**Kick-off: bag palletizing robot**

Our dealers sell bagging lines to feed mills, seed merchants and fertiliser blenders. These customers still stack by hand, because the robots on offer are dear and take a specialist to repair. We need our own four-axis floor-mounted palletizing robot with a finger gripper, 120 a year. Dealers install it, and they must be able to mend it with ordinary tools.

**Work**
- Payload 130 kg, gripper included. Bags 25 to 50 kg, 400 × 530 × 130 mm.
- 360 bags an hour, 10,000 hours before the first overhaul.
- Pick-up from a roller conveyor: roller tops 700 mm above the floor, 1.5 m from the turning axis, 40 mm rollers at 66 mm pitch.
- Bag centres on the pallet 1.4 to 1.9 m from the turning axis. Loads up to 1.6 m high, including a 150 mm pallet. No bag may fall more than 300 mm.
- Two pallets and the conveyor served from one spot: at least 270° of swing.
- Bags are laid flat and squared to the pallet.

**Site**
- Floor space for the base 1.1 m square; ceiling 4.0 m; at most 1,100 kg, for a customer's forklift.
- Dusty, indoors, 0 to 40 °C, behind a fence.
- 400 V three-phase, 4 kW on average; air at 5 bar through 8 mm tube. The control cabinet is a separate project.
- If power or air fails, neither arm nor bag may come down.
- Gripper mount to ISO 9409-1-125-6-M10, so that dealers can fit other tools.

**Money and means**
Factory cost €22,000 without cabinet. We have sheet-metal, welding, machining, assembly and paint shops. Regular suppliers do castings, forgings, extrusions, plastics and rubber moulding, sheet forming, gears, heat treatment, grinding, springs, stampings and printed parts, and the usual trade houses stock drives, bearings and pneumatics.

**Design reasoning**

**Where the bag has to go**

The bag needs up and down, in and out, a swing and a turn. It never tilts, so tilting deserves no motor. The gripper and the heaviest bag fit in 130 kg. With the wrist's own parts I carry about 150 kg at the wrist pivot, 1.5 kN, and I double that to 3 kN for acceleration.

A gantry over two pallets and a conveyor needs legs far outside a 1.1 m square, so it is an arm on a pedestal. An ordinary arm with a reducer in the shoulder must hold 130 × 9.81 × 1.9 = 2.4 kN m for the payload alone. That takes two reducers rated well above the 1,570 N m unit I need for the waist, and probably a balancer. At €22,000 I can't afford them.

I choose a pantograph on two ball-screw slides. One moves the rear arm's foot up and down, the other moves the front arm's foot in and out. The ratio is forearm over short link, 1,500 / 360 = 4.17. The wrist moves 4.17 times the reach slide and 3.17 times the lift slide, the latter reversed. A ratio of 3 would need a 1,000 mm lift slide for 2,000 mm at the wrist; 4.17 needs 632 mm. A ratio of 5 would raise the payload's pull on the lift screw from 4.0 to 5.1 kN. The reach slide travels 312 mm for 1,300 mm at the wrist.

**A load that pulls upward**

Because the lift is reversed, the load pulls its carriage up. The payload gives 1,275 N × 3.17 = 4.0 kN, and I allow 10 kN with linkage and wrist. So the nut's flange lies on top of its bridge, and the screw's fixed bearing pushes up against a shoulder in a steel foot. The 4.4 kW motor gives 28.4 N m × 1.5 belt ratio × 2π / 0.02 m × 0.9 = 12 kN continuously. Lifting 10 kN through 0.46 m every 10 s averages 0.46 kW, so 4 kW of supply needs no balancer.

The heavy-series bearing, 59 kN, lasts (59/10)³ = 205 million turns. About 50 turns a bag for 3.6 million bags is 180 million. If the belt broke, 10 kN × 0.02 / 2π = 32 N m would spin the screw, so a 60 N m spring-applied brake sits on the screw itself.

On the reach slide, swinging sets the force. At 160°/s and 2.17 m, the payload pulls outward with 130 × 2.79² × 2.17 = 2.2 kN, which is 9.2 kN at the slide. With the links I estimate 15.6 kN; the 3.1 kW motor peaks at 19 kN. The rear arm sweeps the middle of the frame, so this screw goes to the far side. Its push is off-centre, hence size 35 rails here against 25 on the lift.

**Turning without fighting the bearing**

The waist uses the same 3.1 kW motor, a 24 to 72 belt and a hollow 36.75 reducer: 15 × 3 × 36.75 × 0.8 = 1.3 kN m rated, 3.9 peak, against an estimated 3.3 for the fastest swing. A crossed-roller slewing ring of 45 kN m carries weight and tilt. Two stiff bearings on one axis would fight, so the reducer drives through a 1.5 mm spring-steel plate that gives along the axis. The hollow middle passes ten cables and tubes.

One stop block gives 330° of swing. Its counterpart under the deck is clamped by two M20 screws and slips at about 100 kN over 42 mm. That absorbs 4.2 kJ; the payload's share of a full-speed crash is 2.4 kJ, and the motor, if it still pushes, adds 19 kN × 0.042 m = 0.8 kJ. That leaves 1.0 kJ for arms, wrist and frame. Their share must be worked out before release; if it is larger, the counterpart needs longer slots.

**Arms, and a level wrist**

The front arm is pinned only at its ends and sees little bending. The rear arm does bend: 3 kN × 1.197 m at the short link's pivot. Two folded 4 mm S355 channels make a 144 × 142 box. Counting only its top and bottom, 77,000 mm³, the stress is 47 MPa. Laser, press brake and welding suit 120 a year and need no pattern.

The forearm has three bearing bosses, a deep knee and cables inside. As a weldment it would be many pieces, so it is sand-cast ductile iron with 7 mm walls. The wrist housing is cast aluminium, since each kilogram there costs 3.17 at the lift.

All six main pivots use two opposed 30208 taper roller bearings, regreasable, behind lip seals. Plain bushes would be cheaper, but dust and 3.6 million cycles would loosen them. The short links' ends on the reach carriage's shaft do swing on lined bushes, and their wear is to be tested. A sleeve and lock nut set the preload without bending the fork.

Two 25 mm rods and a triangle at the elbow tie the wrist to the reach carriage, which never tilts. They replace a fifth servo. The fourth axis is a 750 W motor on a 57:1 gearhead. Gripper and bag have about 4 kg m²; reaching 315°/s in 0.2 s takes 110 N m against 300 peak.

**A gripper that stays shut**

Twelve 12 mm stainless fingers at 66 mm pitch pass between the rollers with 7 mm on each side. The side plates end 35 mm above the tines, so the tines can dip below the roller tops. Each jaw hangs from a shaft 115 mm from the middle. Half a limp bag bears on the tines at about 100 to 110 mm, nearly under the shaft, so it hardly turns the jaw. The jaw's own weight lies mostly outside the shaft and pulls it shut. Detented valves keep their state without current. If the air supply failed, the press would let go and only the jaws' weight would keep them shut, so double check spacers under both valves trap the cylinders' air. A hand vent on each spacer lets it out for repairs. A plate presses the bag down with 800 N during the swing.

**Covers, cables, building it**

The covers are vacuum-formed ABS. Injection tools of this size can't be paid for at 120 a year, and hand laminate costs hours on every shell. The pedestal is 6 mm welded plate with its anchors inside, reached through two doors. Motors, screws, rails, bearings, belts, cylinders, valves and switches are bought.

Four lines go on from the frame by a drag chain, then inside front arm and forearm, with slack at each pivot. A slip ring and rotary union serve the gripper.

Assembly runs upward: the waist drive is built on a bench and lowered into the pedestal, then ring, hub, the frame with its lift slide already in it, reach slide, arms, wrist, levelling rods, gripper, covers. For a new lift belt the covers, the screw's brake and the motor come off; screw and carriage stay in place. First the arm is lowered, on a hoist if the belt has broken, until the carriage rests against its upper buffers: without the brake nothing else holds it.

**Check**

- Payload 130 kg: met by calculation, at the pallets and at full speed with the arm high and fully out, with the rods' load in a hard stop still to be checked. The drives' peaks suffice there, and the front levelling rod carries 5.7 kN of the 29 kN at which it buckles, as below.
- 360 bags an hour: to be tested. I plan 6.0 s from steadying the bag to rising clear of it, which leaves 4 s to swing back and grip.
- 10,000 hours: met by calculation for the lift bearing; the rest to be tested, once the lives of screws, rails, pivots and reducers and the fatigue of the arms' welds have been calculated too.
- Conveyor: met. The tines come down to 349 mm above the floor.
- Pallet distance: met, 870 to 2,170 mm.
- Load height: met. The full lift is had only from about 1,550 mm outward, as the controller cuts off the near corners. At 1.4 m, with the rear arm 4° short of upright, the bag's underside still reaches about 1.83 m.
- Fall: met, 210 mm onto a bare pallet.
- Swing: met, 330°. Level and square: met by the rods and the 330° wrist.
- Base: met, 974 mm over the sockets, before the cable plugs, which have to fit in the other 126 mm. Ceiling: met; the elbow can't pass 1,605 + 249 + 1,575 + 72 = 3,501 mm.
- Mass: to be weighed. The planning figure is 840 kg, my link-by-link tally nearer 950.
- Ordinary tools: nearly met; the slotted lock nuts on pivots and screws need deep pronged sockets, as most lie sunk in recesses, and the slipping stop's M20 screws a large torque wrench with a flat ring head and a short hex bit, as only 80 mm are free below them. The sockets come with each robot, the wrench with each dealer's first.
- Dust and temperature: to be tested. Average power: to be tested. Supply voltage and air: met. Tool mount: met, but a tool plate wider than 160 mm needs openings for the slip ring's plug and air elbow, which reach 34 mm below the flange's face.
- Holding on failure: the brakes hold the arm, and the check spacers trap the gripper's air if the supply fails. How long they keep it is to be tested, and so is whether a vented gripper keeps a 50 kg bag, as a tube that bursts beyond the spacers still vents its cylinder, and a jaw's tube vents both jaws' cylinders, which share one valve. Missed with a broken reach belt: the reach screw has no brake of its own, so that slide runs out onto its buffers. It must get one before release. The brake's torque, a mount that leaves the belt free to be changed, and its room between wall and cover have still to be worked out; the model doesn't have it.
- Cost: not costed; the parts list has yet to be priced against the €22,000. Screws instead of shoulder reducers, the rods, welded arms and formed covers serve it.

Other weak spots: the waist cables must be unplugged to change the waist belt, and the slipping stop must be reset after a crash. The levelling rods are loaded most in a full-speed swing at full reach and height: 2.2 kN acts some 0.4 m below the wrist pivot, and the payload's weight, 1.3 kN, acts 0.13 m in front of it. On the front rod's lever of only 125 mm that makes (880 - 166) / 0.125 = 5.7 kN. A 16 mm rod would buckle at about 5.1 kN, so both rods are 25 mm thick between their M16 ends. That makes them (25 / 16)⁴ = 6 times as stiff. Less a little for the thinner ends, the front rod buckles at about 29 kN; at the pallets it carries about 3 kN. The rear rod is longer and buckles at about 26 kN. At 1.9 m the swing's pull is 1.92 kN, and on a lever of about 170 mm that rod carries (768 - 166) / 0.17 = 3.5 kN. At full reach and height its lever is about 181 mm, and it carries 714 / 0.181 = 3.9 kN. A hard stop of the reach slide loads both rods further, by how much must still be checked.

design.py (build123d, millimetres) builds the pieces and their assembly, and ends with product, the parts list, where each made piece names the folder of its shop programs. Its other words: bodies: what moves as one, the first standing still; joins: how the copies of a body hold; joints: a tree, each at 0 in the pose drawn; stops: copies that meet at the end of a range; loops: pins that close a linkage; couples: gears, screws, belts and cables; cables: drawn only; order: each copy with the way it comes from, and how far; show: about six seconds of the product at work; stands: false if it is held, hung or bolted down; mounted: what a wall, door or bench holds; carries: the load of its use; yearly: how many are made in a year; spec: the ratings, loads, sizes and flows of such a product; drives: what moves each axis; tools: tool points with their payload. Part 1 of 5:

FILE: design.py
"""Four-axis pantograph robot that stacks bags on pallets, with its finger gripper.

Pivots: A rear arm on the lift carriage, B short links on the rear arm, C rear arm to forearm,
D front arm and links on the reach carriage, E front arm to forearm, F wrist.
"""
import math
from contextlib import contextmanager
from itertools import groupby

from build123d import *


# ---- Linkage, as (forward, up) in the turning frame
WAIST_POSE = 14
TURN_RANGE = 330  # waist and wrist
REAR_ARM, FOREARM, SHORT_LINK = 1575, 1500, 360
RATIO = FOREARM / SHORT_LINK
LINK_AT = REAR_ARM / RATIO  # the links' eyes stand a little above the cover's rim
FRONT_ARM = REAR_ARM - LINK_AT
A, D = Vector(-215, 1605), Vector(58, 1623)  # the arms' feet
LIFT_RANGE, REACH_RANGE = (-383, 249), (-44, 268)  # 2000 and 1300 at the wrist
OVERTRAVEL, BUFFER_STROKE = 3, 20  # from the end of a range to its buffers, and on until they are spent
REAR_CORNER, FRONT_CORNER = Vector(-110, 172), Vector(130, 155)  # of the levelling triangle, from E
F = A + (D - A) * RATIO
SPAN = (F - A).length
ARM_ANGLE = math.degrees(math.atan2(F.Y - A.Y, F.X - A.X) + math.acos((REAR_ARM**2 + SPAN**2 - FOREARM**2) / (2 * REAR_ARM * SPAN)))
ALONG_ARM = Vector(1, 0).rotate(Axis.Z, ARM_ANGLE)
B, C, E = A + ALONG_ARM * LINK_AT, A + ALONG_ARM * REAR_ARM, D + ALONG_ARM * FRONT_ARM
FOREARM_ANGLE = math.degrees(math.atan2(F.Y - C.Y, F.X - C.X))

# ---- Screws
PITCH = {3: 0.5, 4: 0.7, 5: 0.8, 6: 1, 8: 1.25, 10: 1.5, 12: 1.75, 16: 2, 20: 2.5}
TAP_DRILL = {3: 2.5, 4: 3.3, 5: 4.2, 6: 5, 8: 6.8, 10: 8.5, 12: 10.2, 16: 14, 20: 17.5}
CLEAR = {3: 3.4, 4: 4.5, 5: 5.5, 6: 6.6, 8: 9, 10: 11, 12: 13.5, 16: 17.5, 20: 22}
HEAD = {3: 5.5, 4: 7, 5: 8.5, 6: 10, 8: 13, 10: 16, 12: 18, 16: 24, 20: 30}  # ISO 4762
HEX_KEY = {3: 2.5, 4: 3, 5: 4, 6: 5, 8: 6, 10: 8, 12: 10, 16: 14, 20: 17}
BUTTON_HEAD = {6: (10.5, 3.3, 4), 8: (14, 4.4, 5)}  # ISO 7380: across, high, key
WASHER = {6: (6.4, 18, 1.6), 8: (8.4, 16, 1.6), 10: (10.5, 20, 2), 16: (17, 30, 3), 20: (21, 37, 3)}  # ISO 7089; M6 is ISO 7093
CLAMP_WASHER = (21, 50, 6)  # DIN 6340
THIN_NUT = {12: (18, 6), 16: (24, 8)}  # ISO 4035
STOP_NUT = {4: (7, 3.2, 5), 6: (10, 5.2, 7), 12: (18, 10.8, 14.4)}  # ISO 10511: across, high, over the nylon ring
DOWEL, SMALL_DOWEL, DOWEL_L = 10, 6, {10: 20, 6: 16}
LEAD_IN, PLAY, TIGHT = 0.8, 0.03, 0.012  # PLAY comes off a shaft that slides; TIGHT goes on one that is pressed, m5 or m6

# ---- Pedestal
PEDESTAL_W, PEDESTAL_CUT, PEDESTAL_H = 930, 180, 790
STEP_W, STEP_CUT, STEP_TOP = 740, 142, 942
SHELL_T, SHELL_R = 6, 12  # plate and inner bend radius
FLOOR_T, SHOULDER_T, TOP_T, SHOULDER_LIP = 12, 10, 21, 12
FLOOR_BORE, TOP_BORE, ANCHOR = 780, 490, (415, 245)
EARTH_STUDS, PANEL_STUD, DECK_STUD = [(-420, 130), (-420, -130)], (-140, 0), (-160, -80)
GUSSET_W, GUSSET_H, GUSSET_T, GUSSET_AT = 120, 190, 8, 215
DOOR_W, DOOR_H, DOOR_Z, DOOR_LAP, PANEL_T = 360, 420, 320, 30, 3
SOCKET_AT, UNION_AT, DUMP_VALVE, DUMP_HOLES = [(-70, -120), (70, -120)], (0, -160), (50, 90, 45), (0, 70)
SOCKET_CUT, SOCKET_HOLES = (36, 112), (32, 130)  # rectangular connector, size 24 B

# ---- Waist; heights from the pedestal's top
NECK_FLANGE_D, NECK_FLANGE_T, NECK_PCD, NECK_BOLTS, NECK_CHAMFER = 640, 20, 540, 12, 3
NECK_D, CAP_T, CAP_PCD, CAP_BOLTS, CAP_PHASE = 416, 20, 330, 10, 30
SLEW_ID, SLEW_RACE, SLEW_OD, SLEW_H, SLEW_Z, SLEW_PCD, SLEW_BOLTS = 170, 266, 366, 50, 53, 205, 12
CAP_Z = SLEW_Z + SLEW_H
RING_D, RING_BORE, RING_T, SKIRT_T = 400, 284, 40, 3
REDUCER_D, REDUCER_FLANGE, REDUCER_FLANGE_T, REDUCER_PCD, REDUCER_TOP = 222, 280, 22, 254, 36
OUTPUT_R, OUTPUT_PCD, OUTPUT_BOLTS = 99, 105, 12
REDUCER_RATIO, WAIST_BORE, INPUT_END, INPUT_PCD = 36.75, 62, -49, 76
FLEX_D, FLEX_FREE, FLEX_T, FLEX_RING_T, TUBE_FLANGE_T = 232, (126, 184), 1.5, 3, 10  # the plate bends between the two free diameters
FLEX_Z = SLEW_Z - FLEX_RING_T - FLEX_T
HUB_D, HUB_ROOM, HUB_PILOT, HUB_SUNK, WAIST_SEAL = 240, 156, 10, 13, (240, 270, 15)
STOP_ANGLE = CAP_PHASE + 4.5 * 360 / CAP_BOLTS  # between two of the cap's bolts
STOP_R, STOP_T, STOP_H, STOP_GAP, WAIST_BUFFER = (152, 186, 226), 25, 22, 1, (42, 20, 16)  # radii of tail, root and face; the gap in degrees
DOG_X, DOG_W, DOG_T, DOG_RELIEF, DOG_BOLTS, DOG_SLIP = 262, 62, 22, (220, 3), (0, 132), 42
CAM_R, CAM_W, CAM_T, CAM_SWITCH_ANGLE = 143, 12, 8, -50
CAM_ARC, WAIST_BUFFER_AT = 360 - TURN_RANGE - STOP_GAP, (STOP_R[2] - WAIST_BUFFER[0] / 2, STOP_H - WAIST_BUFFER[1] / 2)
WAIST_POST, LIFT_POST, POST_D = 102, 43, 25
WAIST_POSTS = [(x, side * y) for x, y in ((-8, 88), (30, 98)) for side in (-1, 1)]  # round the motor
LIFT_POSTS = [(x, side * y) for x, y in ((112, 54), (-112, 30)) for side in (-1, 1)]  # round the motor, x toward the screw

# ---- Belts of 8 mm pitch: teeth of the motor's pulley, the driven pulley and the belt
BELT_PITCH, BELT_W, PULLEY_W, DRIVEN_W = 8, 21, 28, 24  # only the motors' pulleys have flanges, so a belt slides off the driven one
WAIST_BELT, LIFT_BELT, REACH_BELT = (24, 72, 90), (24, 36, 150), (24, 36, 64)
# ---- Servo motors: flange, its thickness, length, spigot, bolt circle, screw, shaft, its length, middle of key and pulley
BIG_SERVO = dict(flange=180, t=18, length=232, spigot=114.3, pcd=200, screw=12, shaft=35, out=79, pulley=65)
MID_SERVO = dict(flange=130, t=12, length=245, spigot=110, pcd=145, screw=8, shaft=22, out=55, pulley=39)
SMALL_SERVO = dict(flange=80, t=8, length=122, spigot=70, pcd=90, screw=6, shaft=19, out=35, pulley=20)
KEYS = {19: (6, 6, 3.5), 20: (6, 6, 3.5), 22: (6, 6, 3.5), 25: (8, 7, 4), 30: (8, 7, 4), 35: (10, 8, 5)}  # DIN 6885 by shaft: wide, high, deep in the shaft
KEY_L = {6: 25, 8: 22, 10: 25}

# ---- Turning frame
DECK_Z, DECK_T, DECK_X = 1090, 20, (-396, 298)
DECK_TOP = DECK_Z + DECK_T
PULLEY_WELL, BELT_SLOT, DECK_NOTCH = (108, 80), (51, 36), (-338, -251, 76)  # well and slot at the screw and at the motor; the notch: from, to, inner edge
DECK_WAY, DECK_WAY_Y, DECK_LANES = (66, 22), 61, (12, 24, -1, -12, -22, -24, -12, 0, 12, 23)  # five lines on the far side of the belt, five on the near
WALL_Y, WALL_T, WALL_FOOT, WALL_TOP, POST_FRONT = 133, 15, 1100, 1929, -140
BED_Z, BED_T, BED_IN, BED_X, DRIVER_NOTCH = 1441, 15, 92, (-166, 424), 16
BED_TOP = BED_Z + BED_T
CROSS_T, CROSS_H, CROSS_AT, BED_GUSSETS = 8, 250, [(-390, 1400), (315, 1191)], (-150, 230)
TUBE_D, TUBE_WALL, TUBE_L, TUBE_TOP = 56, 3, 156, 1006
WAIST_LINES, ARM_LINES, LANE_PITCH = (13, 7, 11, 7, 5, 5, 8, 7, 8, 6.5), (8, 7, 6.5, 8), 10  # diameters of cables and air tube
LOOP_AT, LOOP_CLAMP, LOOP_HOLES, CHEEK_WAY, CARRIAGE_CLAMP_X = (100, -242, 1418), (20, 40), (0, 26), (14, -66), -84
CHAIN_BEND, WRIST_BOW = -85, 230  # where the chain starts to bend; the top of the lines' bow over F
THROAT_WAY = -36  # the lines' way through an arm's end plate, off its middle
ELBOW_BOW = [(-300, 0), (-60, THROAT_WAY), (30, THROAT_WAY), (28, 74), (84, 74), (84, 40)]  # their slack between the ears at E, from the fork's throat
CHAIN_W, CHAIN_H, TROUGH, TROUGH_T, TROUGH_X, TROUGH_POSTS = 70, 14, (92, 30), 2, (-175, 85), [(-150, 1426), (40, 1426)]
RAIL_W, RAIL_H, RAIL_PITCH, RAIL_SEAT = 23, 22, 60, 3  # the lift's profile rail, size 25
BLOCK_W, BLOCK_L, BLOCK_H, BLOCK_BODY, BLOCK_FLANGE, BLOCK_HOLES, BLOCK_SEAT, SHIM_T = 70, 84, 36, (58, 46), 14, (45, 57), 3, 1
REACH_RAIL_W, REACH_RAIL_H, REACH_RAIL_PITCH, REACH_RAIL_SEAT, REACH_RAIL_SUNK = 34, 29, 80, 4, 12  # size 35
REACH_BLOCK, REACH_BLOCK_HOLES, REACH_BLOCK_SEAT = (112, 70, 48), (50, 50), 5
LIFT_PORT, REACH_PORT = (35.5, BLOCK_BODY[1] / 2, 24), (48, REACH_BLOCK[1] / 2, 30)  # for grease, in a block's end cap
FLOAT = 1  # room across for what is lined up at assembly: the near guides and the ball nuts
LIFT_RAIL, LIFT_RAIL_X, LIFT_BLOCKS = 850, -292, (8, -77)
REACH_RAIL, REACH_RAIL_Y, REACH_BLOCKS = 588, 115, (-98, 18)
LIFT_RAIL_Z, REACH_RAIL_X = WALL_TOP - LIFT_RAIL / 2, BED_X[1] - REACH_RAIL / 2
# DIN 69051-5 nuts, with their holes in degrees from the flange's long axis; pulley, lock nut and end are measured from the bearing's shoulder
LIFT_SCREW = dict(d=40, length=769, nut=63, flange=93, flats=70, pcd=78, holes=(-45, -15, 15, 45), nut_l=83, journal=30, pulley=-57, lock=-62, end=-71)
REACH_SCREW = dict(d=32, length=478, nut=56, flange=86, flats=65, pcd=71, holes=(-45, 0, 45), nut_l=80, journal=25, pulley=-54, lock=-66, end=-76)
LEAD, NUT_FLANGE_T, JOURNAL, TAIL, KEY_AT = 20, 14, 25, 20, -50
LIFT_SCREW_X, LIFT_SHOULDER = -313, WALL_TOP - LIFT_SCREW["length"]
REACH_SCREW_Y, REACH_SCREW_Z = 222, 1548
THRUST_D, THRUST_H, THRUST_PCD, THRUST_HOLE = 75, 28, 58, 44  # the reach's flanged axial angular-contact bearing 25 x 75 x 28
LIFT_BEARING_D, LIFT_BEARING_H, KEEPER_W, KEEPER_T, KEEPER_PCD = 72, 38, 86, 6, 92  # the lift's, heavy series 30 x 72 x 38
BALL_BEARING = {"6004": (20, 42, 12), "6005": (25, 47, 12)}
BRAKE_D, BRAKE_H, BRAKE_PCD, BRAKE_HUB = 165, 66, 145, 30  # spring-applied brake, size 14
BUFFER_D, BUFFER_H, BUFFER_Y, BUFFER_Z = 40, 2 * BUFFER_STROKE, 180, 1484
LIFT_BUFFER, LIFT_BUFFER_Y, BUFFER_HOLES, BUFFER_BASE = (70, 22, BUFFER_H), 118, (24, 0), 4
LIFT_LUG, LIFT_LUG_AT, LIFT_STOP_H, LIFT_STOP_HOLES = (70, 26, 25), Vector(1, -69), 40, [(x, 26) for x in (-23, 0, 23)]  # the middle of the lug's underside, from A
LIFT_STOP_AT = A + LIFT_LUG_AT + Vector(0, LIFT_LUG[2] + LIFT_RANGE[1] + OVERTRAVEL + BUFFER_H)
FOOT_L, FOOT_W, FOOT_H, FOOT_Z, TUNNEL_W = 90, 150, 60, DECK_TOP - 1, 104
TUNNEL_H = LIFT_SHOULDER - LIFT_BEARING_H - FOOT_Z
FOOT_HOLES, FOOT_DOWELS = ([(x, side * 64) for x in places for side in (-1, 1)] for places in ((-33, 14), (-10,)))
TIE_T, TIE_Y, TIE_HOLES, TIE_DOWEL = 12, 142, (-294, -272), -316
BRIDGE_X, BRIDGE_Z = (-135, -61), (-23, 32)  # from A
BASE_T, BASE_X, BASE_Y, BASE_NOTCH, CHEEK_Y, CHEEK_T, CHEEK_R = 20, (-146, 74), 158, (-70, 74), 101, 25, 45
BASE_Z = BED_TOP - REACH_RAIL_SEAT + REACH_BLOCK[2]
BRACKET_X, BRACKET_T, REACH_LUG_L, SUPPORT_T, END_SUPPORT_T = -85, 25, 50, 25, 20
REACH_STRIKERS = {1: (BRACKET_X - BRACKET_T, BRACKET_X), -1: (BRACKET_X - BRACKET_T, BRACKET_X - BRACKET_T + REACH_LUG_L)}  # by side: the faces that meet the buffers, from D
REACH_STOPS = [(D.X + face + end + way * (OVERTRAVEL + BUFFER_H), side, way) for side, faces in REACH_STRIKERS.items() for face, end, way in zip(faces, REACH_RANGE, (-1, 1))]
SUPPORT_X = REACH_STOPS[0][0] - BUFFER_D
REACH_SHOULDER = SUPPORT_X - 10
END_SUPPORT_X = REACH_SHOULDER + REACH_SCREW["length"]
END_SUPPORT_FEET, END_SUPPORT_DOWEL = (-8, 26), 9  # from the screw
REACH_PLATE_HOLES = [(side * 52, up) for side in (-1, 1) for up in (-28, 36)]
MOTOR_PLATE_T, LIFT_PLATE_T = 12, 15
ANCHOR_HOLES, ANCHOR_DOWELS, ANCHOR_T = [(-110, -74), (-38, -74), (-108, 22), (-64, -22)], [(-110, -46), (-104, 50)], 25  # from D
TRIP, SWITCH_GAP = 2, 2  # a lug's edge trips its switch TRIP beyond the range
LIFT_SWITCHES = [(A.X + LIFT_LUG_AT.X, A.Y + LIFT_LUG_AT.Y + edge + end + way * TRIP) for edge, end, way in zip((0, LIFT_LUG[2]), LIFT_RANGE, (-1, 1))]
REACH_SWITCHES = [(D.X + edge + end + way * TRIP, -175) for edge, end, way in zip(REACH_STRIKERS[-1], REACH_RANGE, (-1, 1))]
WAIST_SWITCH, ARM_SWITCH = (164, -106), (-254, 1908)
BOX_AT, BOX_SIZE, BOX_HOLES, BOARD_SIZE, BOARD_HOLES = (-128, 1300), (150, 110, 50), (130, 90), (110, 70, 1.6), (100, 60)
PLUGS = [(24, -24), (36, -11), (40, 2), (40, 13), (40, 24), (-40, -18), (-40, -6), (-40, 6), (-40, 18)]  # on the board: trunk, gripper and seven switches
MANIFOLD_AT, MANIFOLD_HOLES, NIPPLES, GREASE_WAY_Z = (-366, 104), (0, 40), (0, 18), 1420

# ---- Cover: the corners of a faceted core, which is grown by COVER_R; (forward, up), in BELT_PLAN (forward, out), or (forward, out, up)
COVER_R, COVER_T, COVER_DRAFT, COVER_FOOT, COVER_SEAM = 16, 3.6, 3, 1115, 1
BELT_LOW, BELT_HIGH, RIM_Y = 1338, 1522, 180
RIM = [(-425, BELT_LOW), (-378, 1122), (292, 1122), (422, BELT_LOW), (422, BELT_HIGH), (279, 1724), (78, 1929), (-329, 1929), (-391, 1712)]
BELT_PLAN = [(-287, 328), (-82, 362), (229, 324)]
RIDGE = [(-228, 317, 1760), (12, 317, 1760)]
GROOVE_Z, GROOVES, GROOVE_PITCH, GROOVE_W, GROOVE_DEPTH, GROOVE_R = 1355, 4, 50, 26, 8, 10
SLOT_X, SLOT_STEP, SLOT_NEAR, SLOT_FAR, SLOT_NOSE, SLOT_R, LIP_H, LIP_T, LIP_STEP = (-305, 422), 295, 168, 150, 131, 12, 50, 4, 30
COVER_SCREWS = [(0, 0.45), (2, 0.25), (2, 0.8), (7, 0.45), (8, 0.3)]  # side of the rim, and how far along it

# ---- Arms and pivots; a pivot lies along z, with its nut toward +z
ARM_DEPTH, ARM_W, ARM_T, ARM_R = 144, 142, 4, 8
FOOT_R, FOOT_TAPER, FOOT_PLATE_L, FOOT_SLOT, CABLE_SLOT = 56, 140, 146, 85, (60, 40)
FORK_IN, FORK_OUT, FORK_THROAT, END_PLATE_T, EAR_L, EAR_RAMP = 75, 100, 240, 10, 308, 44
SHAFT_D, SHOULDER_D, SHAFT_FLANGE, SHAFT_FLANGE_T, SHAFT_PCD, RECESS_D, RECESS = 40, 50, 76, 5, 63, 78, 12
GREASE_WAY, GREASE_CROSS, GREASE_AT = 8, 4, -38  # along a shaft, and out between its bearings
TAPER_OD, TAPER_T, TAPER_CUP, TAPER_CONE, CONE_BACK = 80, 19.75, 16, 18, 63  # bearing 30208
CUP_BACK, CUP_SEAT = CONE_BACK - TAPER_T, TAPER_OD - 0.03  # N7
PIVOT_SEAL, BOSS_HALF, HUB_BORE = (50, 80, 8), 73, 70
ARM_HUB_D, ARM_HUB_END, ARM_HUB_HALF = 104, 96, 76
LINK_IN, LINK_T, LINK_R, LINK_W, LINK_TIE, BUSH_OD = 78, 20, 48, 60, (35, 5), 55
LOCK_NUT = {25: (38, 7), 30: (45, 7), 40: (58, 9)}  # DIN 981 KM5, KM6 and KM8
DOME_D, DOME_H, DOME_STUD = 100, 16, 22
FOREARM_W, FOREARM_R, KNEE, CROWN, KEEL, FOREARM_WALL = 140, 72, (318, 142), 21, 7, 7
FOREARM_BOSS, CAST_DRAFT, CAST_FILLET = 100, 1.5, 2.5
WINDOWS, WINDOW = [(170, -1), (465, -1), (930, -1), (1385, 1)], (70, 56)  # core holes and cable ways: place, side

# ---- Levelling linkage
ROD_D, ROD_BODY, ROD_Y, ROD_SHORT, ROD_THREAD, EYE_D, EYE_W, EYE_L, PIN_D, PIN_L, PIN_THREAD = 16, 25, 115.5, 40, 42, 38, 21, 64, 16, 32, 18
TRIANGLE_Y, TRIANGLE_T, TRIANGLE_BAR, CORNER_R = 129, 22, 28, 27
TRIANGLE_HUB_D, TRIANGLE_HUB_Y, TRIANGLE_PILOT, TRIANGLE_PCD, TRIANGLE_SCREWS, TRIANGLE_CAP_T = 96, 102, 56, 74, 8, 6

# ---- Wrist, from F
TOOL_X, WRIST_BACK, WRIST_FOOT, WRIST_RIM, WRIST_EAR = 130, 75, -78, 12, 40
WRIST_IN, WRIST_ROOM, WRIST_FLOOR, WRIST_PAD = 77, 88, -46, 2
GEARHEAD_D, GEARHEAD_FLANGE, GEARHEAD_T, GEARHEAD_PCD, GEARHEAD_RATIO = 116, 146, 16, 132, 57
GEARHEAD_TOP, GEARHEAD_HUB, GEARHEAD_FACE, GEARHEAD_OUT, GEARHEAD_PILOT = -30, -42, -100, 63, 40
WRIST_WAYS = [(TOOL_X + 55, 58), (TOOL_X + 38, 70)]  # for the gripper's lead and air
FLANGE_D, FLANGE_T, FLANGE_PCD, FLANGE_RECESS, FLANGE_SUNK, FLANGE_BORE = 160, 22, 125, 80, 8, 25  # ISO 9409-1-125-6-M10
FLANGE_HEADS, FLANGE_RELIEF, CENTRING = 16.5, 3, (-6, 6)  # the seat of its screws; room for the gearhead's; the ring that centres a tool
SWIVEL_R, SWIVEL_PORT_Z = (74, 81, 94, 98), -29  # rotary feed-through: the stator's bore, the rotor's bore and rim, the stator's rim

# ---- Gripper, from the middle of the tool flange's face
PLATE_T, PAD_X, PAD_Y, BRIDGE_Y = 20, (82, 200), 240, 78
OUTRIGGER_X, OUTRIGGER_W, GRIP_T, OUTRIGGER_HOLES = (100, 300), 80, 20, [(122, -24), (122, 24), (182, -6), (182, 24)]
JAW_X, JAW_Z, JAW_SHAFT, HANGER_Y, HANGER_R, HANGER_HOLES, RETAINER_PCD, RETAINER_T = 115, -100, 30, 200, 35, 40, 58, 5
JAW_ARM_Y, JAW_HUB_R, CROSS_PIN, CROSS_PIN_L, CAP_STUD = 155, 27, 8, 50, 19
JAW_END = HANGER_Y + GRIP_T - 0.5  # short of the bearing's face, so that the cap clamps its ring
BAR_X, BAR_Y, BAR_Z, BAR_T, BAR_HOLES = (185, 275), 195, -220, 12, (200, 222)
FINGERS, FINGER_PITCH, FINGER_D, FINGER_X, FINGER_Z, FINGER_TIP, FINGER_R, FINGER_STUD, FINGER_THREAD = 6, 66, 12, 257, -415, 65, 30, 28, 55
FINGER_PIN, FINGER_PIN_L = 4, 30
SIDE_X, SIDE_T, SIDE_R, SIDE_H = 243, 3, 4, 142  # it ends 35 above the tines, clear of the conveyor's rollers
CRANK, CRANK_Y, JAW_STROKE, CYLINDER_X, CYLINDER_EYE, CYLINDER_FEET = 75, 20, 50, 160, 16, (215, 255)
CYLINDER_BORE, CYLINDER_OFFSET, CYLINDER_PORT_H = 80, 21, 56
CRANK_PIN = Vector(-JAW_STROKE / 2, -math.sqrt(CRANK**2 - (JAW_STROKE / 2) ** 2))
CYLINDER_Z = JAW_Z + CRANK_PIN.Y
PRESS_SIZE, PRESS_TOP, PRESS_STROKE, PRESS_HOLES, PRESS_YOKE = (96, 42, 170), -37, 100, (0, 40), (76, 18)
PRESS_BORE, PRESS_RODS, PRESS_PAD_T = 32, (48, 0), 5
PRESS_PLATE, PRESS_BRACKET_T, PRESS_FEET = (130, 240, 5), 5, [(-22, -8), (22, -8)]
VALVES_AT, VALVES_SIZE, VALVE_HOLES = (155, 105), (70, 64, 60), (0, 52)
BAG = (400, 530, 130)
BAG_FALL, SET_DOWN = 1140, 240  # from the fingers to the ground, and the lift slide's place when a bag is let go


# ======== Patterns and features
LOW = (Align.CENTER, Align.CENTER, Align.MIN)
HIGH = (Align.CENTER, Align.CENTER, Align.MAX)


def polar(radius, angle, centre=(0, 0)):
    return centre[0] + radius * math.cos(math.radians(angle)), centre[1] + radius * math.sin(math.radians(angle))


def ring(diameter, count, phase=0, centre=(0, 0)):
    return [polar(diameter / 2, phase + 360 * k / count, centre) for k in range(count)]


def grid(spacing, centre=(0, 0)):
    return sorted({(centre[0] + i * spacing[0] / 2, centre[1] + j * spacing[1] / 2) for i in (-1, 1) for j in (-1, 1)})


def row(count, pitch, middle=0):
    return [middle + (k - (count - 1) / 2) * pitch for k in range(count)]


def rail_holes(length, middle=0, pitch=RAIL_PITCH):
    return row(int((length - 16) // pitch) + 1, pitch, middle)


def nut_holes(screw):
    return [polar(screw["pcd"] / 2, axis + angle) for axis in (90, 270) for angle in screw["holes"]]


def pitch_radius(teeth):
    return teeth * BELT_PITCH / (2 * math.pi)


def centres(belt):
    """The distance between two pulleys that a belt fits."""
    small, large = pitch_radius(belt[0]), pitch_radius(belt[1])
    distance = 2 * large
    for _ in range(20):
        lean = math.asin((large - small) / distance)
        distance = (belt[2] * BELT_PITCH - math.pi * (small + large) - 2 * lean * (large - small)) / (2 * math.cos(lean))
    return distance


def outline(*corners):
    """A face through corners (x, y), or (x, y, radius) where one is rounded."""
    points = [corner[:2] for corner in corners]
    anticlockwise = sum(p[0] * q[1] - q[0] * p[1] for p, q in zip(points, points[1:] + points[:1])) > 0
    with BuildSketch() as sketch:
        Polygon(*(points if anticlockwise else points[::-1]), align=None)
        for x, y, radius in (corner for corner in corners if len(corner) == 3):
            fillet(sketch.vertices().sort_by_distance((x, y, 0))[0], radius)
    return sketch.sketch


def wrap(*discs):
    """The face inside a string drawn round discs (x, y, radius), listed anticlockwise."""
    pairs = list(zip(discs, discs[1:] + discs[:1]))
    normals = [math.degrees(math.atan2(q[1] - p[1], q[0] - p[0]) - math.acos((p[2] - q[2]) / math.dist(p[:2], q[:2]))) for p, q in pairs]
    with BuildSketch() as sketch:
        with BuildLine():
            for k, (p, q) in enumerate(pairs):
                if p[2]:
                    CenterArc(p[:2], p[2], normals[k - 1], (normals[k] - normals[k - 1]) % 360)
                Line(polar(p[2], normals[k], p), polar(q[2], normals[k], q))
        make_face()
    return sketch.sketch


def oblong(width, height, radius, centre=(0, 0)):
    return outline(*[(centre[0] + i * width / 2, centre[1] + j * height / 2, radius) for i, j in ((-1, -1), (1, -1), (1, 1), (-1, 1))])


def oval(size, centre=(0, 0), grown=0):
    return wrap(*[(*end, size[1] / 2 + grown) for end in grid((size[0] - size[1], 0), centre)])


def octagon(width, cut, grown=0):
    half = width / 2 + grown
    side = width / 2 - cut + grown * math.tan(math.pi / 8)
    corners = [(half, -side), (half, side), (side, half), (-side, half), (-half, side), (-half, -side), (-side, -half), (side, -half)]
    return outline(*[(x, y, max(SHELL_R + SHELL_T + grown, SHELL_R)) for x, y in corners])


def pad(face, start, end, plane=Plane.XY, mode=Mode.ADD):
    """Extrudes a face from start to end along the plane's normal."""
    extrude(plane.offset(start) * face, amount=end - start, dir=plane.z_dir, mode=mode)


def turned(*profile, mode=Mode.ADD):
    """Revolves a half section (radius, z) about z."""
    revolve(Plane.XZ * outline(*profile), Axis.Z, mode=mode)


def disc(diameter, start, end, points=((0, 0),), plane=Plane.XY, mode=Mode.ADD):
    with Locations(plane.offset(min(start, end))), Locations(*points):
        Cylinder(diameter / 2, abs(end - start), align=LOW, mode=mode)


def drill(diameter, points=((0, 0),), start=-500, end=500, plane=Plane.XY):
    disc(diameter, start, end, points, plane, Mode.SUBTRACT)


def tap(size, points, mouth, depth, plane=Plane.XY):
    """Blind threads from the mouth, along the normal if depth is positive; the drill goes three pitches further."""
    drill(size, points, mouth, mouth + depth, plane)
    drill(TAP_DRILL[size], points, mouth, mouth + depth + math.copysign(3 * PITCH[size], depth), plane)


def bore(diameter, mouth, floor, points=((0, 0),), plane=Plane.XY):
    """Reamed or bored seats, H7, with a lead-in at the mouth."""
    way = 1 if floor > mouth else -1
    drill(diameter, points, mouth, floor, plane)
    with Locations(plane.offset(mouth + way * LEAD_IN / 2)), Locations(*points):
        Cone(*(diameter / 2 + LEAD_IN, diameter / 2)[::way], LEAD_IN, mode=Mode.SUBTRACT)


def dowel_depth(size):
    return DOWEL_L[size] / 2 + 1


def drill_point(size, points, floor, way, plane):
    with Locations(plane.offset(floor + way * 0.15 * size)), Locations(*points):
        Cone(*(size / 2, 0)[::way], 0.3 * size, mode=Mode.SUBTRACT)


def dowel_holes(points, mouth, way, size=DOWEL, plane=Plane.XY):
    bore(size, mouth, mouth + way * dowel_depth(size), points, plane)
    drill_point(size, points, mouth + way * dowel_depth(size), way, plane)


def counterbore(size, points, seat, mouth):
    drill(CLEAR[size], points)
    drill(HEAD[size] + 1, points, seat, mouth)


def slots(size, points, angle=0):
    """Holes that let a motor plate slide, to tighten its belt."""
    for point in points:
        pad(wrap((*polar(-3, angle, point), CLEAR[size] / 2), (*polar(3, angle, point), CLEAR[size] / 2)), -50, 50, mode=Mode.SUBTRACT)


def shaft_seat(floor, face, centre=(0, 0)):
    """The bore for a pivot shaft, with the recess and threads for its flange."""
    drill(RECESS_D, [centre], floor, face)
    bore(SHOULDER_D, floor, 0, [centre])
    drill(6, ring(SHAFT_PCD, 4, 45, centre))


ALONG_Y = Plane((0, 0, 0), x_dir=(0, 0, 1), z_dir=(0, 1, 0))  # points on it are (z, x)
LIFT_MOTOR_X = LIFT_SCREW_X + centres(LIFT_BELT)
WAIST_MOTOR_X = -centres(WAIST_BELT)
NECK_DOWELS, HUB_DOWELS = ring(NECK_PCD, 2, 15), ring(SLEW_PCD, 2, 90)
SLEW_HOLES, OUTPUT_HOLES = ring(SLEW_PCD, SLEW_BOLTS, 15), ring(OUTPUT_PCD, OUTPUT_BOLTS)
DECK_BOLTS = [(x, y) for x, y in SLEW_HOLES if abs(y) > BELT_SLOT[0]]
SUNK_BOLTS = [point for point in SLEW_HOLES if point not in DECK_BOLTS]  # under the lift belt
DECK_POSTS = [(LIFT_MOTOR_X - x, y) for x, y in LIFT_POSTS]
CAM_SWITCH = polar(CAM_R, CAM_SWITCH_ANGLE)
BRAKE_HOLES = ring(BRAKE_PCD, 3, 60)
SWIVEL_PCD = SWIVEL_R[1] + SWIVEL_R[2]
SWIVEL_SCREWS, SWIVEL_DRIVERS, SWIVEL_PORTS = grid((0, 44), (76, 0)), ring(SWIVEL_PCD, 2), [polar(SWIVEL_PCD / 2, angle) for angle in (36, 48)]
GREASE_PORTS = ring(CAP_PCD - 25, 2, CAP_PHASE + 180 / CAP_BOLTS)
# Holes for the screws that hold large pieces on the machine's table
CLAMP_HOLE = CLEAR[6]
CLAMPS = {"bed": grid((280, 64), (80, REACH_SCREW_Y)), "top": ring(NECK_PCD, 4, 45), "flange": grid(polar(REDUCER_PCD, 60)), "ring": ring((RING_D + SLEW_OD) / 2, 4),
          "deck": grid((380, 220), (45, 0)), "base": grid((80, 100)),
          "wall": [(-345, 1150), (-345, 1700), (-200, 1700), (270, 1400)], "motor": grid((200, 0)), "ears": ring(92, 4),
          "hub": ring(SLEW_PCD, 4, 30), "lift cheek": [(-124, 22), (-124, -20), (-28, -56), (26, -56)], "reach cheek": [(-122, -96), (55, -94), (-66, 30)],
          "seat": grid(polar(GEARHEAD_PCD, 60), (TOOL_X, 0)),
          "forearm": [(x, side * 44) for x in (44, SHORT_LINK - 44, FOREARM - 44) for side in (-1, 1)], "foot": [*grid((0, 116), (60, 0)), *[(TOOL_X + x, y) for x, y in SWIVEL_SCREWS]]}


# ======== Pedestal
def half_shell(width, cut, height):
    with BuildPart() as shell:
        pad(octagon(width, cut), 0, height)
        pad(octagon(width, cut, -SHELL_T), 0, height, mode=Mode.SUBTRACT)
        split(bisect_by=Plane((0, 0, 0), z_dir=(1, -1, 0)))
    return shell.part


def door_screws(centre=(0, 0)):
    return [(centre[0] + x, centre[1] + y) for x in row(2, DOOR_W + DOOR_LAP) for y in row(3, (DOOR_H + DOOR_LAP) / 2)]


def make_front_shell():
    return half_shell(PEDESTAL_W, PEDESTAL_CUT, PEDESTAL_H - FLOOR_T - SHOULDER_T)


def make_rear_shell():
    middle = (0, DOOR_Z - FLOOR_T)
    with BuildPart() as shell:
        add(make_front_shell())
        for side in (Plane.YZ, Plane.XZ):  # two ways to the anchors and the waist drive
            pad(oblong(DOOR_W, DOOR_H, 30, middle), 0, PEDESTAL_W, side, Mode.SUBTRACT)
            drill(6, door_screws(middle), 0, PEDESTAL_W, side)
    return shell.part


def make_step_shell():
    return half_shell(STEP_W, STEP_CUT, STEP_TOP - TOP_T - PEDESTAL_H)


def make_floor_flange():
    with BuildPart() as flange:
        pad(octagon(PEDESTAL_W, PEDESTAL_CUT), 0, FLOOR_T)
        drill(FLOOR_BORE)
        drill(CLEAR[20], grid((2 * ANCHOR[0], 2 * ANCHOR[1])) + grid((2 * ANCHOR[1], 2 * ANCHOR[0])))  # for M20 floor anchors, which are left out
        drill(6, EARTH_STUDS)
    return flange.part


def make_shoulder_plate():
    with BuildPart() as plate:
        pad(octagon(PEDESTAL_W, PEDESTAL_CUT, SHOULDER_LIP), 0, SHOULDER_T)
        pad(octagon(STEP_W, STEP_CUT, -22), 0, SHOULDER_T, mode=Mode.SUBTRACT)
    return plate.part


def make_top_plate():
    with BuildPart() as plate:
        pad(octagon(STEP_W, STEP_CUT), 0, TOP_T)
        drill(TOP_BORE)
        drill(20, ring(NECK_PCD, NECK_BOLTS))
        dowel_holes(NECK_DOWELS, TOP_T, -1)
        drill(CLAMP_HOLE, CLAMPS["top"])
    return plate.part


def make_gusset():
    with BuildPart() as gusset:  # the corner is sniped to clear a weld
        pad(outline((12, 0), (GUSSET_W, 0), (GUSSET_W, -15), (15, -GUSSET_H), (0, -GUSSET_H), (0, -12)), 0, GUSSET_T)
    return gusset.part


def make_side_panel():
    with BuildPart() as panel:
        pad(oblong(DOOR_W + 2 * DOOR_LAP, DOOR_H + 2 * DOOR_LAP, 15), 0, PANEL_T)
        drill(CLEAR[6], door_screws())
    return panel.part


def make_service_panel():
    with BuildPart() as panel:
        add(make_side_panel())
        drill(CLEAR[6], [*grid(DUMP_HOLES), PANEL_STUD])
        for place in SOCKET_AT:
            pad(oblong(*SOCKET_CUT, 3, place), 0, PANEL_T, mode=Mode.SUBTRACT)
            drill(CLEAR[4], grid(SOCKET_HOLES, place))
        drill(16.5, [UNION_AT])
    return panel.part


# ======== Waist
def make_neck_flange():
    with BuildPart() as flange:
        disc(NECK_FLANGE_D, 0, NECK_FLANGE_T)
        chamfer(flange.edges().group_by(Axis.Z)[-1], NECK_CHAMFER)
        bore(REDUCER_D, 0, NECK_FLANGE_T)
        drill(CLEAR[20], ring(NECK_PCD, NECK_BOLTS))
        drill(10, ring(REDUCER_PCD, 12, 15) + [(WAIST_MOTOR_X + x, y) for x, y in WAIST_POSTS])
        drill(CLAMP_HOLE, CLAMPS["flange"])
        dowel_holes(NECK_DOWELS, 0, 1)
    return flange.part


def make_seat_ring():
    floor = SLEW_Z - NECK_FLANGE_T
    with BuildPart() as seat:
        disc(RING_D, 0, RING_T)
        drill(RING_BORE)
        bore(SLEW_OD, RING_T, floor)
        tap(16, ring(CAP_PCD, CAP_BOLTS, CAP_PHASE), floor, -21)
        drill(CLAMP_HOLE, CLAMPS["ring"])
    return seat.part


def make_neck_skirt():
    with BuildPart() as skirt:  # the cap bears on the slewing ring, not on the skirt
        disc(NECK_D, 0, CAP_Z - NECK_FLANGE_T - 0.5)
        drill(NECK_D - 2 * SKIRT_T)
    return skirt.part


def make_neck_cap():
    with BuildPart() as cap:
        disc(NECK_D, 0, CAP_T)
        chamfer(cap.edges().group_by(Axis.Z)[-1], NECK_CHAMFER)
        bore(WAIST_SEAL[1], CAP_T, 0)
        drill(CLEAR[16], ring(CAP_PCD, CAP_BOLTS, CAP_PHASE))
        drill(6, GREASE_PORTS)
        pad(Rot(0, 0, STOP_ANGLE) * oblong(60, STOP_T + 0.2, 0.5, (STOP_R[1] + 29.5, 0)), 0, CAP_T, mode=Mode.SUBTRACT)  # the stop block is let in
    return cap.part


def make_stop_block():
    tail, root, face = STOP_R
    with BuildPart() as block:  # drawn as (radius, height over the cap)
        pad(outline((tail, 0), (root, 0), (root, -CAP_T), (face, -CAP_T), (face, STOP_H), (tail, STOP_H)), 0, STOP_T)
        drill(6, grid(BUFFER_HOLES, WAIST_BUFFER_AT))
    return block.part


def make_stop_dog():
    """A friction stop: it bears the drive's 19 kN without moving, and in a crash slips under its two screws at 100 kN, which takes 4.2 kJ."""
    lean = math.radians(180 - TURN_RANGE / 2 - STOP_GAP)
    flank = [(x, x * math.tan(lean) - (STOP_T / 2 + WAIST_BUFFER[2]) / math.cos(lean)) for x in (STOP_R[1] - 3, DOG_X)]
    with BuildPart() as dog:
        pad(wrap(*[(DOG_X, y, DOG_W / 2) for y in row(2, DOG_BOLTS[1] + 2 * DOG_SLIP)]), 0, DOG_T)
        pad(outline(*flank, *[(x, -y) for x, y in flank[::-1]]), 0, DOG_T)
        fillet([edge for edge in dog.edges().filter_by(Axis.Z) if abs(edge.center().Y) < DOG_W], 2)
        with Locations((DOG_RELIEF[0], 0, DOG_T)):  # the nose clears the lift motor's pulley
            Box(DOG_W, 2 * DOG_W, 2 * DOG_RELIEF[1], align=(Align.MAX, Align.CENTER, Align.CENTER), mode=Mode.SUBTRACT)
        for x, y in grid(DOG_BOLTS, (DOG_X, 0)):
            pad(wrap(*[(x, end, CLEAR[20] / 2) for end in row(2, 2 * DOG_SLIP, y)]), 0, DOG_T, mode=Mode.SUBTRACT)
    return dog.part


def make_limit_cam():
    with BuildPart() as cam:  # it spans the waist's dead zone, and trips the switch half way to either buffer
        revolve(Plane.XZ * outline(*[(CAM_R + i * CAM_W / 2, z) for i, z in ((-1, 0), (1, 0), (1, CAM_T), (-1, CAM_T))]), Axis.Z, CAM_ARC)
    return cam.part


def bolted_ring(inside, outside, thickness, holes):
    with BuildPart() as part:
        disc(outside, 0, thickness)
        drill(inside)
        drill(CLEAR[12], holes)
    return part.part


def make_flex_plate():
    """It passes the reducer's torque without backlash and gives along the axis, 15 kN a mm, so that only the slewing ring locates the frame."""
    return bolted_ring(WAIST_BORE, FLEX_D, FLEX_T, OUTPUT_HOLES + SLEW_HOLES)


def make_flex_ring():
    return bolted_ring(FLEX_FREE[1], FLEX_D, FLEX_RING_T, SLEW_HOLES)


def make_drive_spacer():
    return bolted_ring(WAIST_BORE, FLEX_FREE[0], FLEX_Z - REDUCER_TOP, OUTPUT_HOLES)


def make_tube_flange():
    return bolted_ring(TUBE_D + 0.4, FLEX_FREE[0], TUBE_FLANGE_T, OUTPUT_HOLES)


def make_waist_hub():
    top, pilot = DECK_Z - STEP_TOP - CAP_Z, (SLEW_ID - PLAY) / 2
    with BuildPart() as hub:  # it lies on the slewing ring at z = 0
        turned((HUB_ROOM / 2, -HUB_PILOT), (pilot - 1, -HUB_PILOT), (pilot, 1 - HUB_PILOT), (pilot, 0), (HUB_D / 2 - 1, 0), (HUB_D / 2, 2), (HUB_D / 2, top), (HUB_ROOM / 2, top))
        drill(CLEAR[12], DECK_BOLTS)
        counterbore(12, SUNK_BOLTS, top - HUB_SUNK, top)
        dowel_holes(HUB_DOWELS, top, -1)
        drill(CLAMP_HOLE, CLAMPS["hub"])
    return hub.part


def post(length):
    with BuildPart() as spacer:
        disc(POST_D, 0, length)
        chamfer(spacer.edges().filter_by(GeomType.CIRCLE), 0.5)
        drill(CLEAR[10])
    return spacer.part


def make_waist_post():
    return post(WAIST_POST)


def make_lift_post():
    return post(LIFT_POST)


def motor_seat(servo, mouth, floor, centre=(0, 0)):
    bore(servo["spigot"], mouth, floor, [centre])
    drill(servo["screw"], ring(servo["pcd"], 4, 45, centre))


def make_waist_motor_plate():
    with BuildPart() as plate:
        pad(oblong(130, 224, 20), 0, MOTOR_PLATE_T)
        motor_seat(MID_SERVO, 0, MOTOR_PLATE_T)
        slots(10, WAIST_POSTS)
    return plate.part


# ======== Turning frame
def round_screw(points):
    return [(LIFT_SCREW_X + x, y) for x, y in points]


def foot_seat():
    return oblong(FOOT_L + 4, FOOT_W + 24, 11, (LIFT_SCREW_X, 0))


def make_deck():
    rear, front, inner = DECK_NOTCH
    with BuildPart() as deck:
        pad(oblong(DECK_X[1] - DECK_X[0], 2 * WALL_Y, 4, (sum(DECK_X) / 2, 0)), 0, DECK_T)
        for side in (-1, 1):  # the lift carriage dips into the notches; the lines come up outside the belt's loop
            pad(oblong(front - rear, 80, 4, ((rear + front) / 2, side * (inner + 40))), 0, DECK_T, mode=Mode.SUBTRACT)
            pad(oval(DECK_WAY, (0, side * DECK_WAY_Y)), 0, DECK_T, mode=Mode.SUBTRACT)
        pad(wrap((LIFT_SCREW_X, 0, BELT_SLOT[0]), (LIFT_MOTOR_X, 0, BELT_SLOT[1])), 0, DECK_T, mode=Mode.SUBTRACT)  # the lift belt runs in the deck
        for x, well in zip((LIFT_SCREW_X, LIFT_MOTOR_X), PULLEY_WELL):
            drill(well, [(x, 0)])
        pad(foot_seat(), FOOT_Z - DECK_Z, DECK_T, mode=Mode.SUBTRACT)
        drill(CLEAR[12], DECK_BOLTS)
        dowel_holes(HUB_DOWELS, 0, 1)
        dowel_holes(round_screw(FOOT_DOWELS), FOOT_Z - DECK_Z, -1, SMALL_DOWEL)
        drill(10, round_screw(FOOT_HOLES) + DECK_POSTS)
        drill(20, grid(DOG_BOLTS, (DOG_X, 0)))
        drill(12, [WAIST_SWITCH, CAM_SWITCH])
        drill(CLEAR[8], round_screw(BRAKE_HOLES) + grid(NIPPLES, MANIFOLD_AT))
        drill(6, [DECK_STUD, *grid((BUFFER_HOLES[0], 2 * LIFT_BUFFER_Y), (LIFT_STOP_AT.X, 0))])
        drill(5, grid(MANIFOLD_HOLES, MANIFOLD_AT))
        drill(CLAMP_HOLE, CLAMPS["deck"])
    return deck.part


def make_cable_tube():
    with BuildPart() as tube:
        disc(TUBE_D, 0, TUBE_L)
        drill(TUBE_D - 2 * TUBE_WALL)
    return tube.part


def cover_seats():
    """Where the walls' ears meet the inside of the cover: a point (forward, up) and the way out."""
    rim = [Vector(p) for p in RIM + [(RIM[0][0], BELT_HIGH)]]
    lean = math.radians(COVER_DRAFT)
    out = (COVER_R - COVER_T) / math.cos(lean) + (RIM_Y - WALL_Y - WALL_T) * math.tan(lean)
    seats = []
    for side, share in COVER_SCREWS:
        run = rim[side + 1] - rim[side]
        way = Vector(run.Y, -run.X).normalized()
        seats.append((rim[side] + run * share + way * out, way))
    return seats


def wall(inner):
    """A side wall, drawn as (forward, up); its rail seat is in the face z = inner."""
    lean = math.tan(math.radians(-COVER_DRAFT if inner else COVER_DRAFT))
    rail_foot, ledge = WALL_TOP - LIFT_RAIL, LIFT_STOP_AT.Y + LIFT_STOP_H
    with BuildPart() as plate:
        pad(outline((-380, WALL_FOOT), (LIFT_RAIL_X - 36, WALL_FOOT), (LIFT_RAIL_X - 20, rail_foot), (LIFT_RAIL_X + 20, rail_foot), (LIFT_RAIL_X + 36, WALL_FOOT),
                    (284, WALL_FOOT), (418, 1330), (418, BED_Z), (BED_X[0], BED_Z), (BED_X[0], 1535, 20), (POST_FRONT, 1565, 20), (POST_FRONT, 1680, 60), (-172, 1740, 60),
                    (-172, ledge, 8), (-243, ledge, 2), (-243, WALL_TOP), (-328, WALL_TOP), (-388, 1712), (-420, BELT_HIGH), (-420, BELT_LOW), (-380, 1135)), 0, WALL_T)
        for seat, way in cover_seats():
            across = Vector(-way.Y, way.X)
            ear = [seat + across * 14, seat - across * 14, seat - across * 30 - way * 30, seat + across * 30 - way * 30]
            pad(outline(*[(p.X, p.Y) for p in ear]), 0, WALL_T)
            tap(6, [(0, 0)], 1, -15, Plane((seat.X, seat.Y, WALL_T / 2), z_dir=(way.X, way.Y, lean)))
        pad(oblong(240, 200, 40, (80, 1290)), 0, WALL_T, mode=Mode.SUBTRACT)  # cable way and reach to the motor's plugs
        drill(90, [(A.X, A.Y)])  # shaft A goes in through here
        with Locations((LIFT_RAIL_X, LIFT_RAIL_Z, inner)):  # the rail's side load bears on both shoulders
            Box(RAIL_W + PLAY, LIFT_RAIL + 20, 2 * RAIL_SEAT, mode=Mode.SUBTRACT)
        drill(CLEAR[6], [(LIFT_RAIL_X, z) for z in rail_holes(LIFT_RAIL, LIFT_RAIL_Z)])
        drill(CLAMP_HOLE, CLAMPS["wall"])
        drill(CLEAR[12], [(LIFT_STOP_AT.X + x, LIFT_STOP_AT.Y + z) for x, z in LIFT_STOP_HOLES])
        across = abs(inner - (TIE_Y - WALL_Y))
        tap(6, [(across, x) for x in TIE_HOLES], WALL_TOP, -15, ALONG_Y)
        dowel_holes([(across, TIE_DOWEL)], WALL_TOP, -1, SMALL_DOWEL, ALONG_Y)
    return plate.part


def make_near_wall():
    with BuildPart() as plate:
        add(wall(0))
        drill(12, [*LIFT_SWITCHES, ARM_SWITCH])
        drill(10, TROUGH_POSTS)
        drill(5, grid(BOX_HOLES, BOX_AT))
        drill(6, grid(LOOP_HOLES, LOOP_AT[::2]))
    return plate.part


def make_far_wall():
    with BuildPart() as plate:
        add(wall(WALL_T))
        drill(CLEAR[8], [(MANIFOLD_AT[0], GREASE_WAY_Z)])  # for the reach nut's grease line
    return plate.part


def guide_seat(width, side):
    """The far guides are the masters, with a shoulder on each side; the near ones are lined up on them."""
    return width + (PLAY if side > 0 else FLOAT)


def bed(side, edge):
    outside = side * (WALL_Y + WALL_T)
    with BuildPart() as plate:
        pad(outline((edge[-1][0], outside), (BED_X[0], outside), (BED_X[0], side * BED_IN), (BED_X[1], side * BED_IN), *edge), 0, BED_T)
        for x, y in DECK_BOLTS:
            if side * y > BED_IN:  # a straight driver passes down to the deck's bolts
                pad(wrap((x, y, DRIVER_NOTCH / 2), (x, 0, DRIVER_NOTCH / 2)), 0, BED_T, mode=Mode.SUBTRACT)
        with Locations((REACH_RAIL_X, side * REACH_RAIL_Y, BED_T)):
            Box(2 * REACH_RAIL, guide_seat(REACH_RAIL_W, side), 2 * REACH_RAIL_SEAT, mode=Mode.SUBTRACT)
        drill(8, [(x, side * REACH_RAIL_Y) for x in rail_holes(REACH_RAIL, REACH_RAIL_X, REACH_RAIL_PITCH)])
    return plate.part


def make_near_bed():
    with BuildPart() as plate:
        add(bed(-1, [(BED_X[1], -165), (370, -205), (SUPPORT_X - 8, -205)]))
        drill(12, REACH_SWITCHES)
    return plate.part


def under_support(*places):
    return [(END_SUPPORT_X + END_SUPPORT_T / 2, REACH_SCREW_Y + y) for y in places]


def make_far_bed():
    with BuildPart() as plate:
        add(bed(1, [(BED_X[1], 165), (312, 262), (-60, 276), (-120, 292), (SUPPORT_X - SUPPORT_T - 8, 292)]))
        drill(CLEAR[8], under_support(*END_SUPPORT_FEET))
        dowel_holes(under_support(END_SUPPORT_DOWEL), BED_T, -1, SMALL_DOWEL)
        drill(CLAMP_HOLE, CLAMPS["bed"])
    return plate.part


def make_cross_plate():
    with BuildPart() as plate:
        Box(2 * WALL_Y, CROSS_H, CROSS_T, align=LOW)
        drill(150)
    return plate.part


TROUGH_Z = LOOP_AT[2] - CHAIN_H / 2 - TROUGH_T


def make_chain_trough():
    (wide, high), t = TROUGH, TROUGH_T
    with BuildPart() as trough:  # its side toward the wall is y = 0
        pad(outline((0, high), (0, 0, 2 * t), (-wide, 0, 2 * t), (-wide, high), (t - wide, high), (t - wide, t, t), (-t, t, t), (-t, high)), *TROUGH_X, Plane.YZ)
        drill(CLEAR[10], [(x, z - TROUGH_Z) for x, z in TROUGH_POSTS], plane=Plane.XZ)  # the outer two pass the driver
    return trough.part


# ======== Lift slide
def make_screw_foot():
    with BuildPart() as foot:  # the load pulls the screw up, and its bearing against the shoulder
        Box(FOOT_L, FOOT_W, FOOT_H, align=LOW)
        Box(FOOT_L, TUNNEL_W, TUNNEL_H, align=LOW, mode=Mode.SUBTRACT)  # for keeper, pulley and belt
        drill(LIFT_SCREW["nut"] + 2)
        bore(LIFT_BEARING_D, TUNNEL_H, TUNNEL_H + LIFT_BEARING_H)
        for size, holes in ((10, FOOT_HOLES), (8, BRAKE_HOLES[::2]), (6, ring(KEEPER_PCD, 4, 45))):
            counterbore(size, holes, FOOT_H - size - 1, FOOT_H)
        dowel_holes(FOOT_DOWELS, 0, 1, SMALL_DOWEL)
    return foot.part


def make_bearing_keeper():
    with BuildPart() as keeper:
        pad(oblong(KEEPER_W, KEEPER_W, 8), 0, KEEPER_T)
        drill(LIFT_BEARING_D - 12)
        drill(6, ring(KEEPER_PCD, 4, 45))
    return keeper.part


TIE_SCREWS, TIE_DOWELS = ([(x, side * TIE_Y) for x in places for side in (-1, 1)] for places in (TIE_HOLES, [TIE_DOWEL]))


def make_top_tie():
    end, x = WALL_Y + WALL_T, LIFT_SCREW_X
    half = [(-328, end, 4), (-260, end, 4), (-260, 115, 10), (-284, 85, 10)]
    with BuildPart() as tie:
        pad(outline((x - 33, 30, 20), *half, *[(u, -v, r) for u, v, r in half[::-1]], (x - 33, -30, 20)), 0, TIE_T)
        bore(BALL_BEARING["6004"][1], TIE_T, 0, [(x, 0)])
        drill(CLEAR[6], TIE_SCREWS)
        bore(SMALL_DOWEL, 0, TIE_T, TIE_DOWELS)
    return tie.part

def make_lift_motor_plate():
    with BuildPart() as plate:
        pad(oblong(260, 176, 8), 0, LIFT_PLATE_T)
        motor_seat(BIG_SERVO, 0, LIFT_PLATE_T)
        slots(10, LIFT_POSTS)
        drill(CLAMP_HOLE, CLAMPS["motor"])
    return plate.part


LIFT_CHEEK_T = WALL_Y + RAIL_SEAT - BLOCK_H + BLOCK_SEAT - LINK_IN


def lift_block_holes():
    return [point for z in LIFT_BLOCKS for point in grid(BLOCK_HOLES[::-1], (LIFT_RAIL_X - A.X, z))]


def block_seat(side):
    """Width and depth of the blocks' seat in a lift cheek."""
    return guide_seat(BLOCK_W, side), BLOCK_SEAT + (SHIM_T if side < 0 else 0)


def lift_cheek(side):
    rail, foot, (wide, deep) = LIFT_RAIL_X - A.X, LIFT_BLOCKS[1] - 30, block_seat(side)
    with BuildPart() as cheek:
        pad(wrap((0, 0, CHEEK_R), (BRIDGE_X[0] + 12, 29, 12), (BRIDGE_X[0], BRIDGE_Z[0] - 8, 0), (rail - 41, LIFT_LUG_AT.Y, 0), (40, LIFT_LUG_AT.Y, 0)), 0, LIFT_CHEEK_T)
        pad(outline((rail - 41, 0), (rail - 41, foot, 3), (rail + 39, foot, 3), (rail + 39, 0)), 0, LIFT_CHEEK_T)
        shaft_seat(FORK_OUT - RECESS - LINK_IN, LIFT_CHEEK_T)
        with Locations((rail, 0, LIFT_CHEEK_T)):
            Box(wide, 300, 2 * deep, mode=Mode.SUBTRACT)
        drill(6, lift_block_holes())
        drill(CLAMP_HOLE, CLAMPS["lift cheek"])
    return cheek.part


def make_near_lift_cheek():
    return lift_cheek(-1)


def make_far_lift_cheek():
    with BuildPart() as cheek:
        add(lift_cheek(1))
        mirror(about=Plane.XY.offset(LIFT_CHEEK_T / 2), mode=Mode.REPLACE)
    return cheek.part


def make_block_shim():
    with BuildPart() as shim:  # its thickness is picked, in steps of 0.02, to suit the gap measured between the rails
        pad(oblong(BLOCK_BODY[0], BLOCK_W, 2), 0, SHIM_T)
        drill(CLEAR[6], grid(BLOCK_HOLES))
    return shim.part


def make_lift_lug():
    with BuildPart() as lug:
        Box(*LIFT_LUG, align=LOW)
    return lug.part


def make_lift_stop():
    with BuildPart() as stop:  # its buffer hangs under the origin, and the wall lies toward +y
        with Locations((0, WALL_Y - LIFT_BUFFER_Y - LIFT_LUG[1] / 2)):
            Box(*LIFT_LUG[:2], LIFT_STOP_H, align=LOW)
        drill(12, LIFT_STOP_HOLES, plane=Plane.XZ)
        tap(6, grid(BUFFER_HOLES), 0, 12)
    return stop.part


def make_nut_bridge():
    height = BRIDGE_Z[1] - BRIDGE_Z[0]
    with BuildPart() as bridge:
        with Locations((A.X + sum(BRIDGE_X) / 2 - LIFT_SCREW_X, 0)):
            Box(BRIDGE_X[1] - BRIDGE_X[0], 2 * LINK_IN, height, align=LOW)
        bore(LIFT_SCREW["nut"] + FLOAT, height, 0)
        tap(8, nut_holes(LIFT_SCREW), height, -18)
    return bridge.part


# ======== Reach slide
def reach_block_holes():
    return [point for x in REACH_BLOCKS for side in (-1, 1) for point in grid(REACH_BLOCK_HOLES, (x, side * REACH_RAIL_Y))]


def make_carriage_base():
    (rear, front), (notch, gap), ear = BASE_X, BASE_NOTCH, -BUFFER_Y - BUFFER_D / 2
    first, last = REACH_STRIKERS[-1]
    with BuildPart() as base:  # the blocks' seats are z = 0; the notch clears the rear arm, and the ear carries the near lug
        pad(outline((rear, -BASE_Y, 4), (first, -BASE_Y, 2), (first, ear), (last, ear), (last, -BASE_Y, 2), (front, -BASE_Y, 4), (front, BASE_Y, 4), (rear, BASE_Y, 4),
                    (rear, gap, 4), (notch, gap, 20), (notch, -gap, 20), (rear, -gap, 4)), -REACH_BLOCK_SEAT, BASE_T)
        for side in (-1, 1):
            with Locations((0, side * REACH_RAIL_Y)):
                Box(400, REACH_BLOCK[1] + PLAY, REACH_BLOCK_SEAT, align=HIGH, mode=Mode.SUBTRACT)
        drill(CLEAR[8], reach_block_holes())
        drill(CLAMP_HOLE, CLAMPS["base"])
    return base.part


def make_reach_lug():
    with BuildPart() as lug:  # it passes just over the overtravel switches
        Box(REACH_LUG_L, BUFFER_D, BASE_Z - REACH_BLOCK_SEAT - BED_TOP - SWITCH_GAP, align=HIGH)
    return lug.part


def make_stop_post():
    with BuildPart() as stop:  # its buffer stands toward +x
        Box(BUFFER_D, BUFFER_D, BUFFER_Z + BUFFER_D / 2 - BED_TOP, align=(Align.MAX, Align.CENTER, Align.MIN))
        tap(8, [(0, BUFFER_Z - BED_TOP)], 0, -15, Plane.YZ)
    return stop.part


CHEEK_SLOT = (60, 26)


def reach_cheek(shoulder):
    foot = BASE_Z + BASE_T - D.Y
    with BuildPart() as cheek:
        pad(wrap((0, 0, CHEEK_R), shoulder, (BASE_X[0] + 8, foot, 0), (BASE_X[1] - 4, foot, 0)), 0, CHEEK_T)
        shaft_seat(CHEEK_T - RECESS, CHEEK_T)
    return cheek.part


def make_near_reach_cheek():
    with BuildPart() as cheek:
        add(reach_cheek((*ANCHOR_DOWELS[1], 20)))
        drill(12, ANCHOR_HOLES)
        dowel_holes(ANCHOR_DOWELS, CHEEK_T, -1)
        drill(CLAMP_HOLE, CLAMPS["reach cheek"])
        pad(oval(CHEEK_SLOT, CHEEK_WAY), 0, CHEEK_T, mode=Mode.SUBTRACT)
    return cheek.part


def make_far_reach_cheek():
    with BuildPart() as cheek:
        add(reach_cheek((BRACKET_X - BRACKET_T, -36, 14)))
        mirror(about=Plane.XY.offset(CHEEK_T / 2), mode=Mode.REPLACE)
    return cheek.part
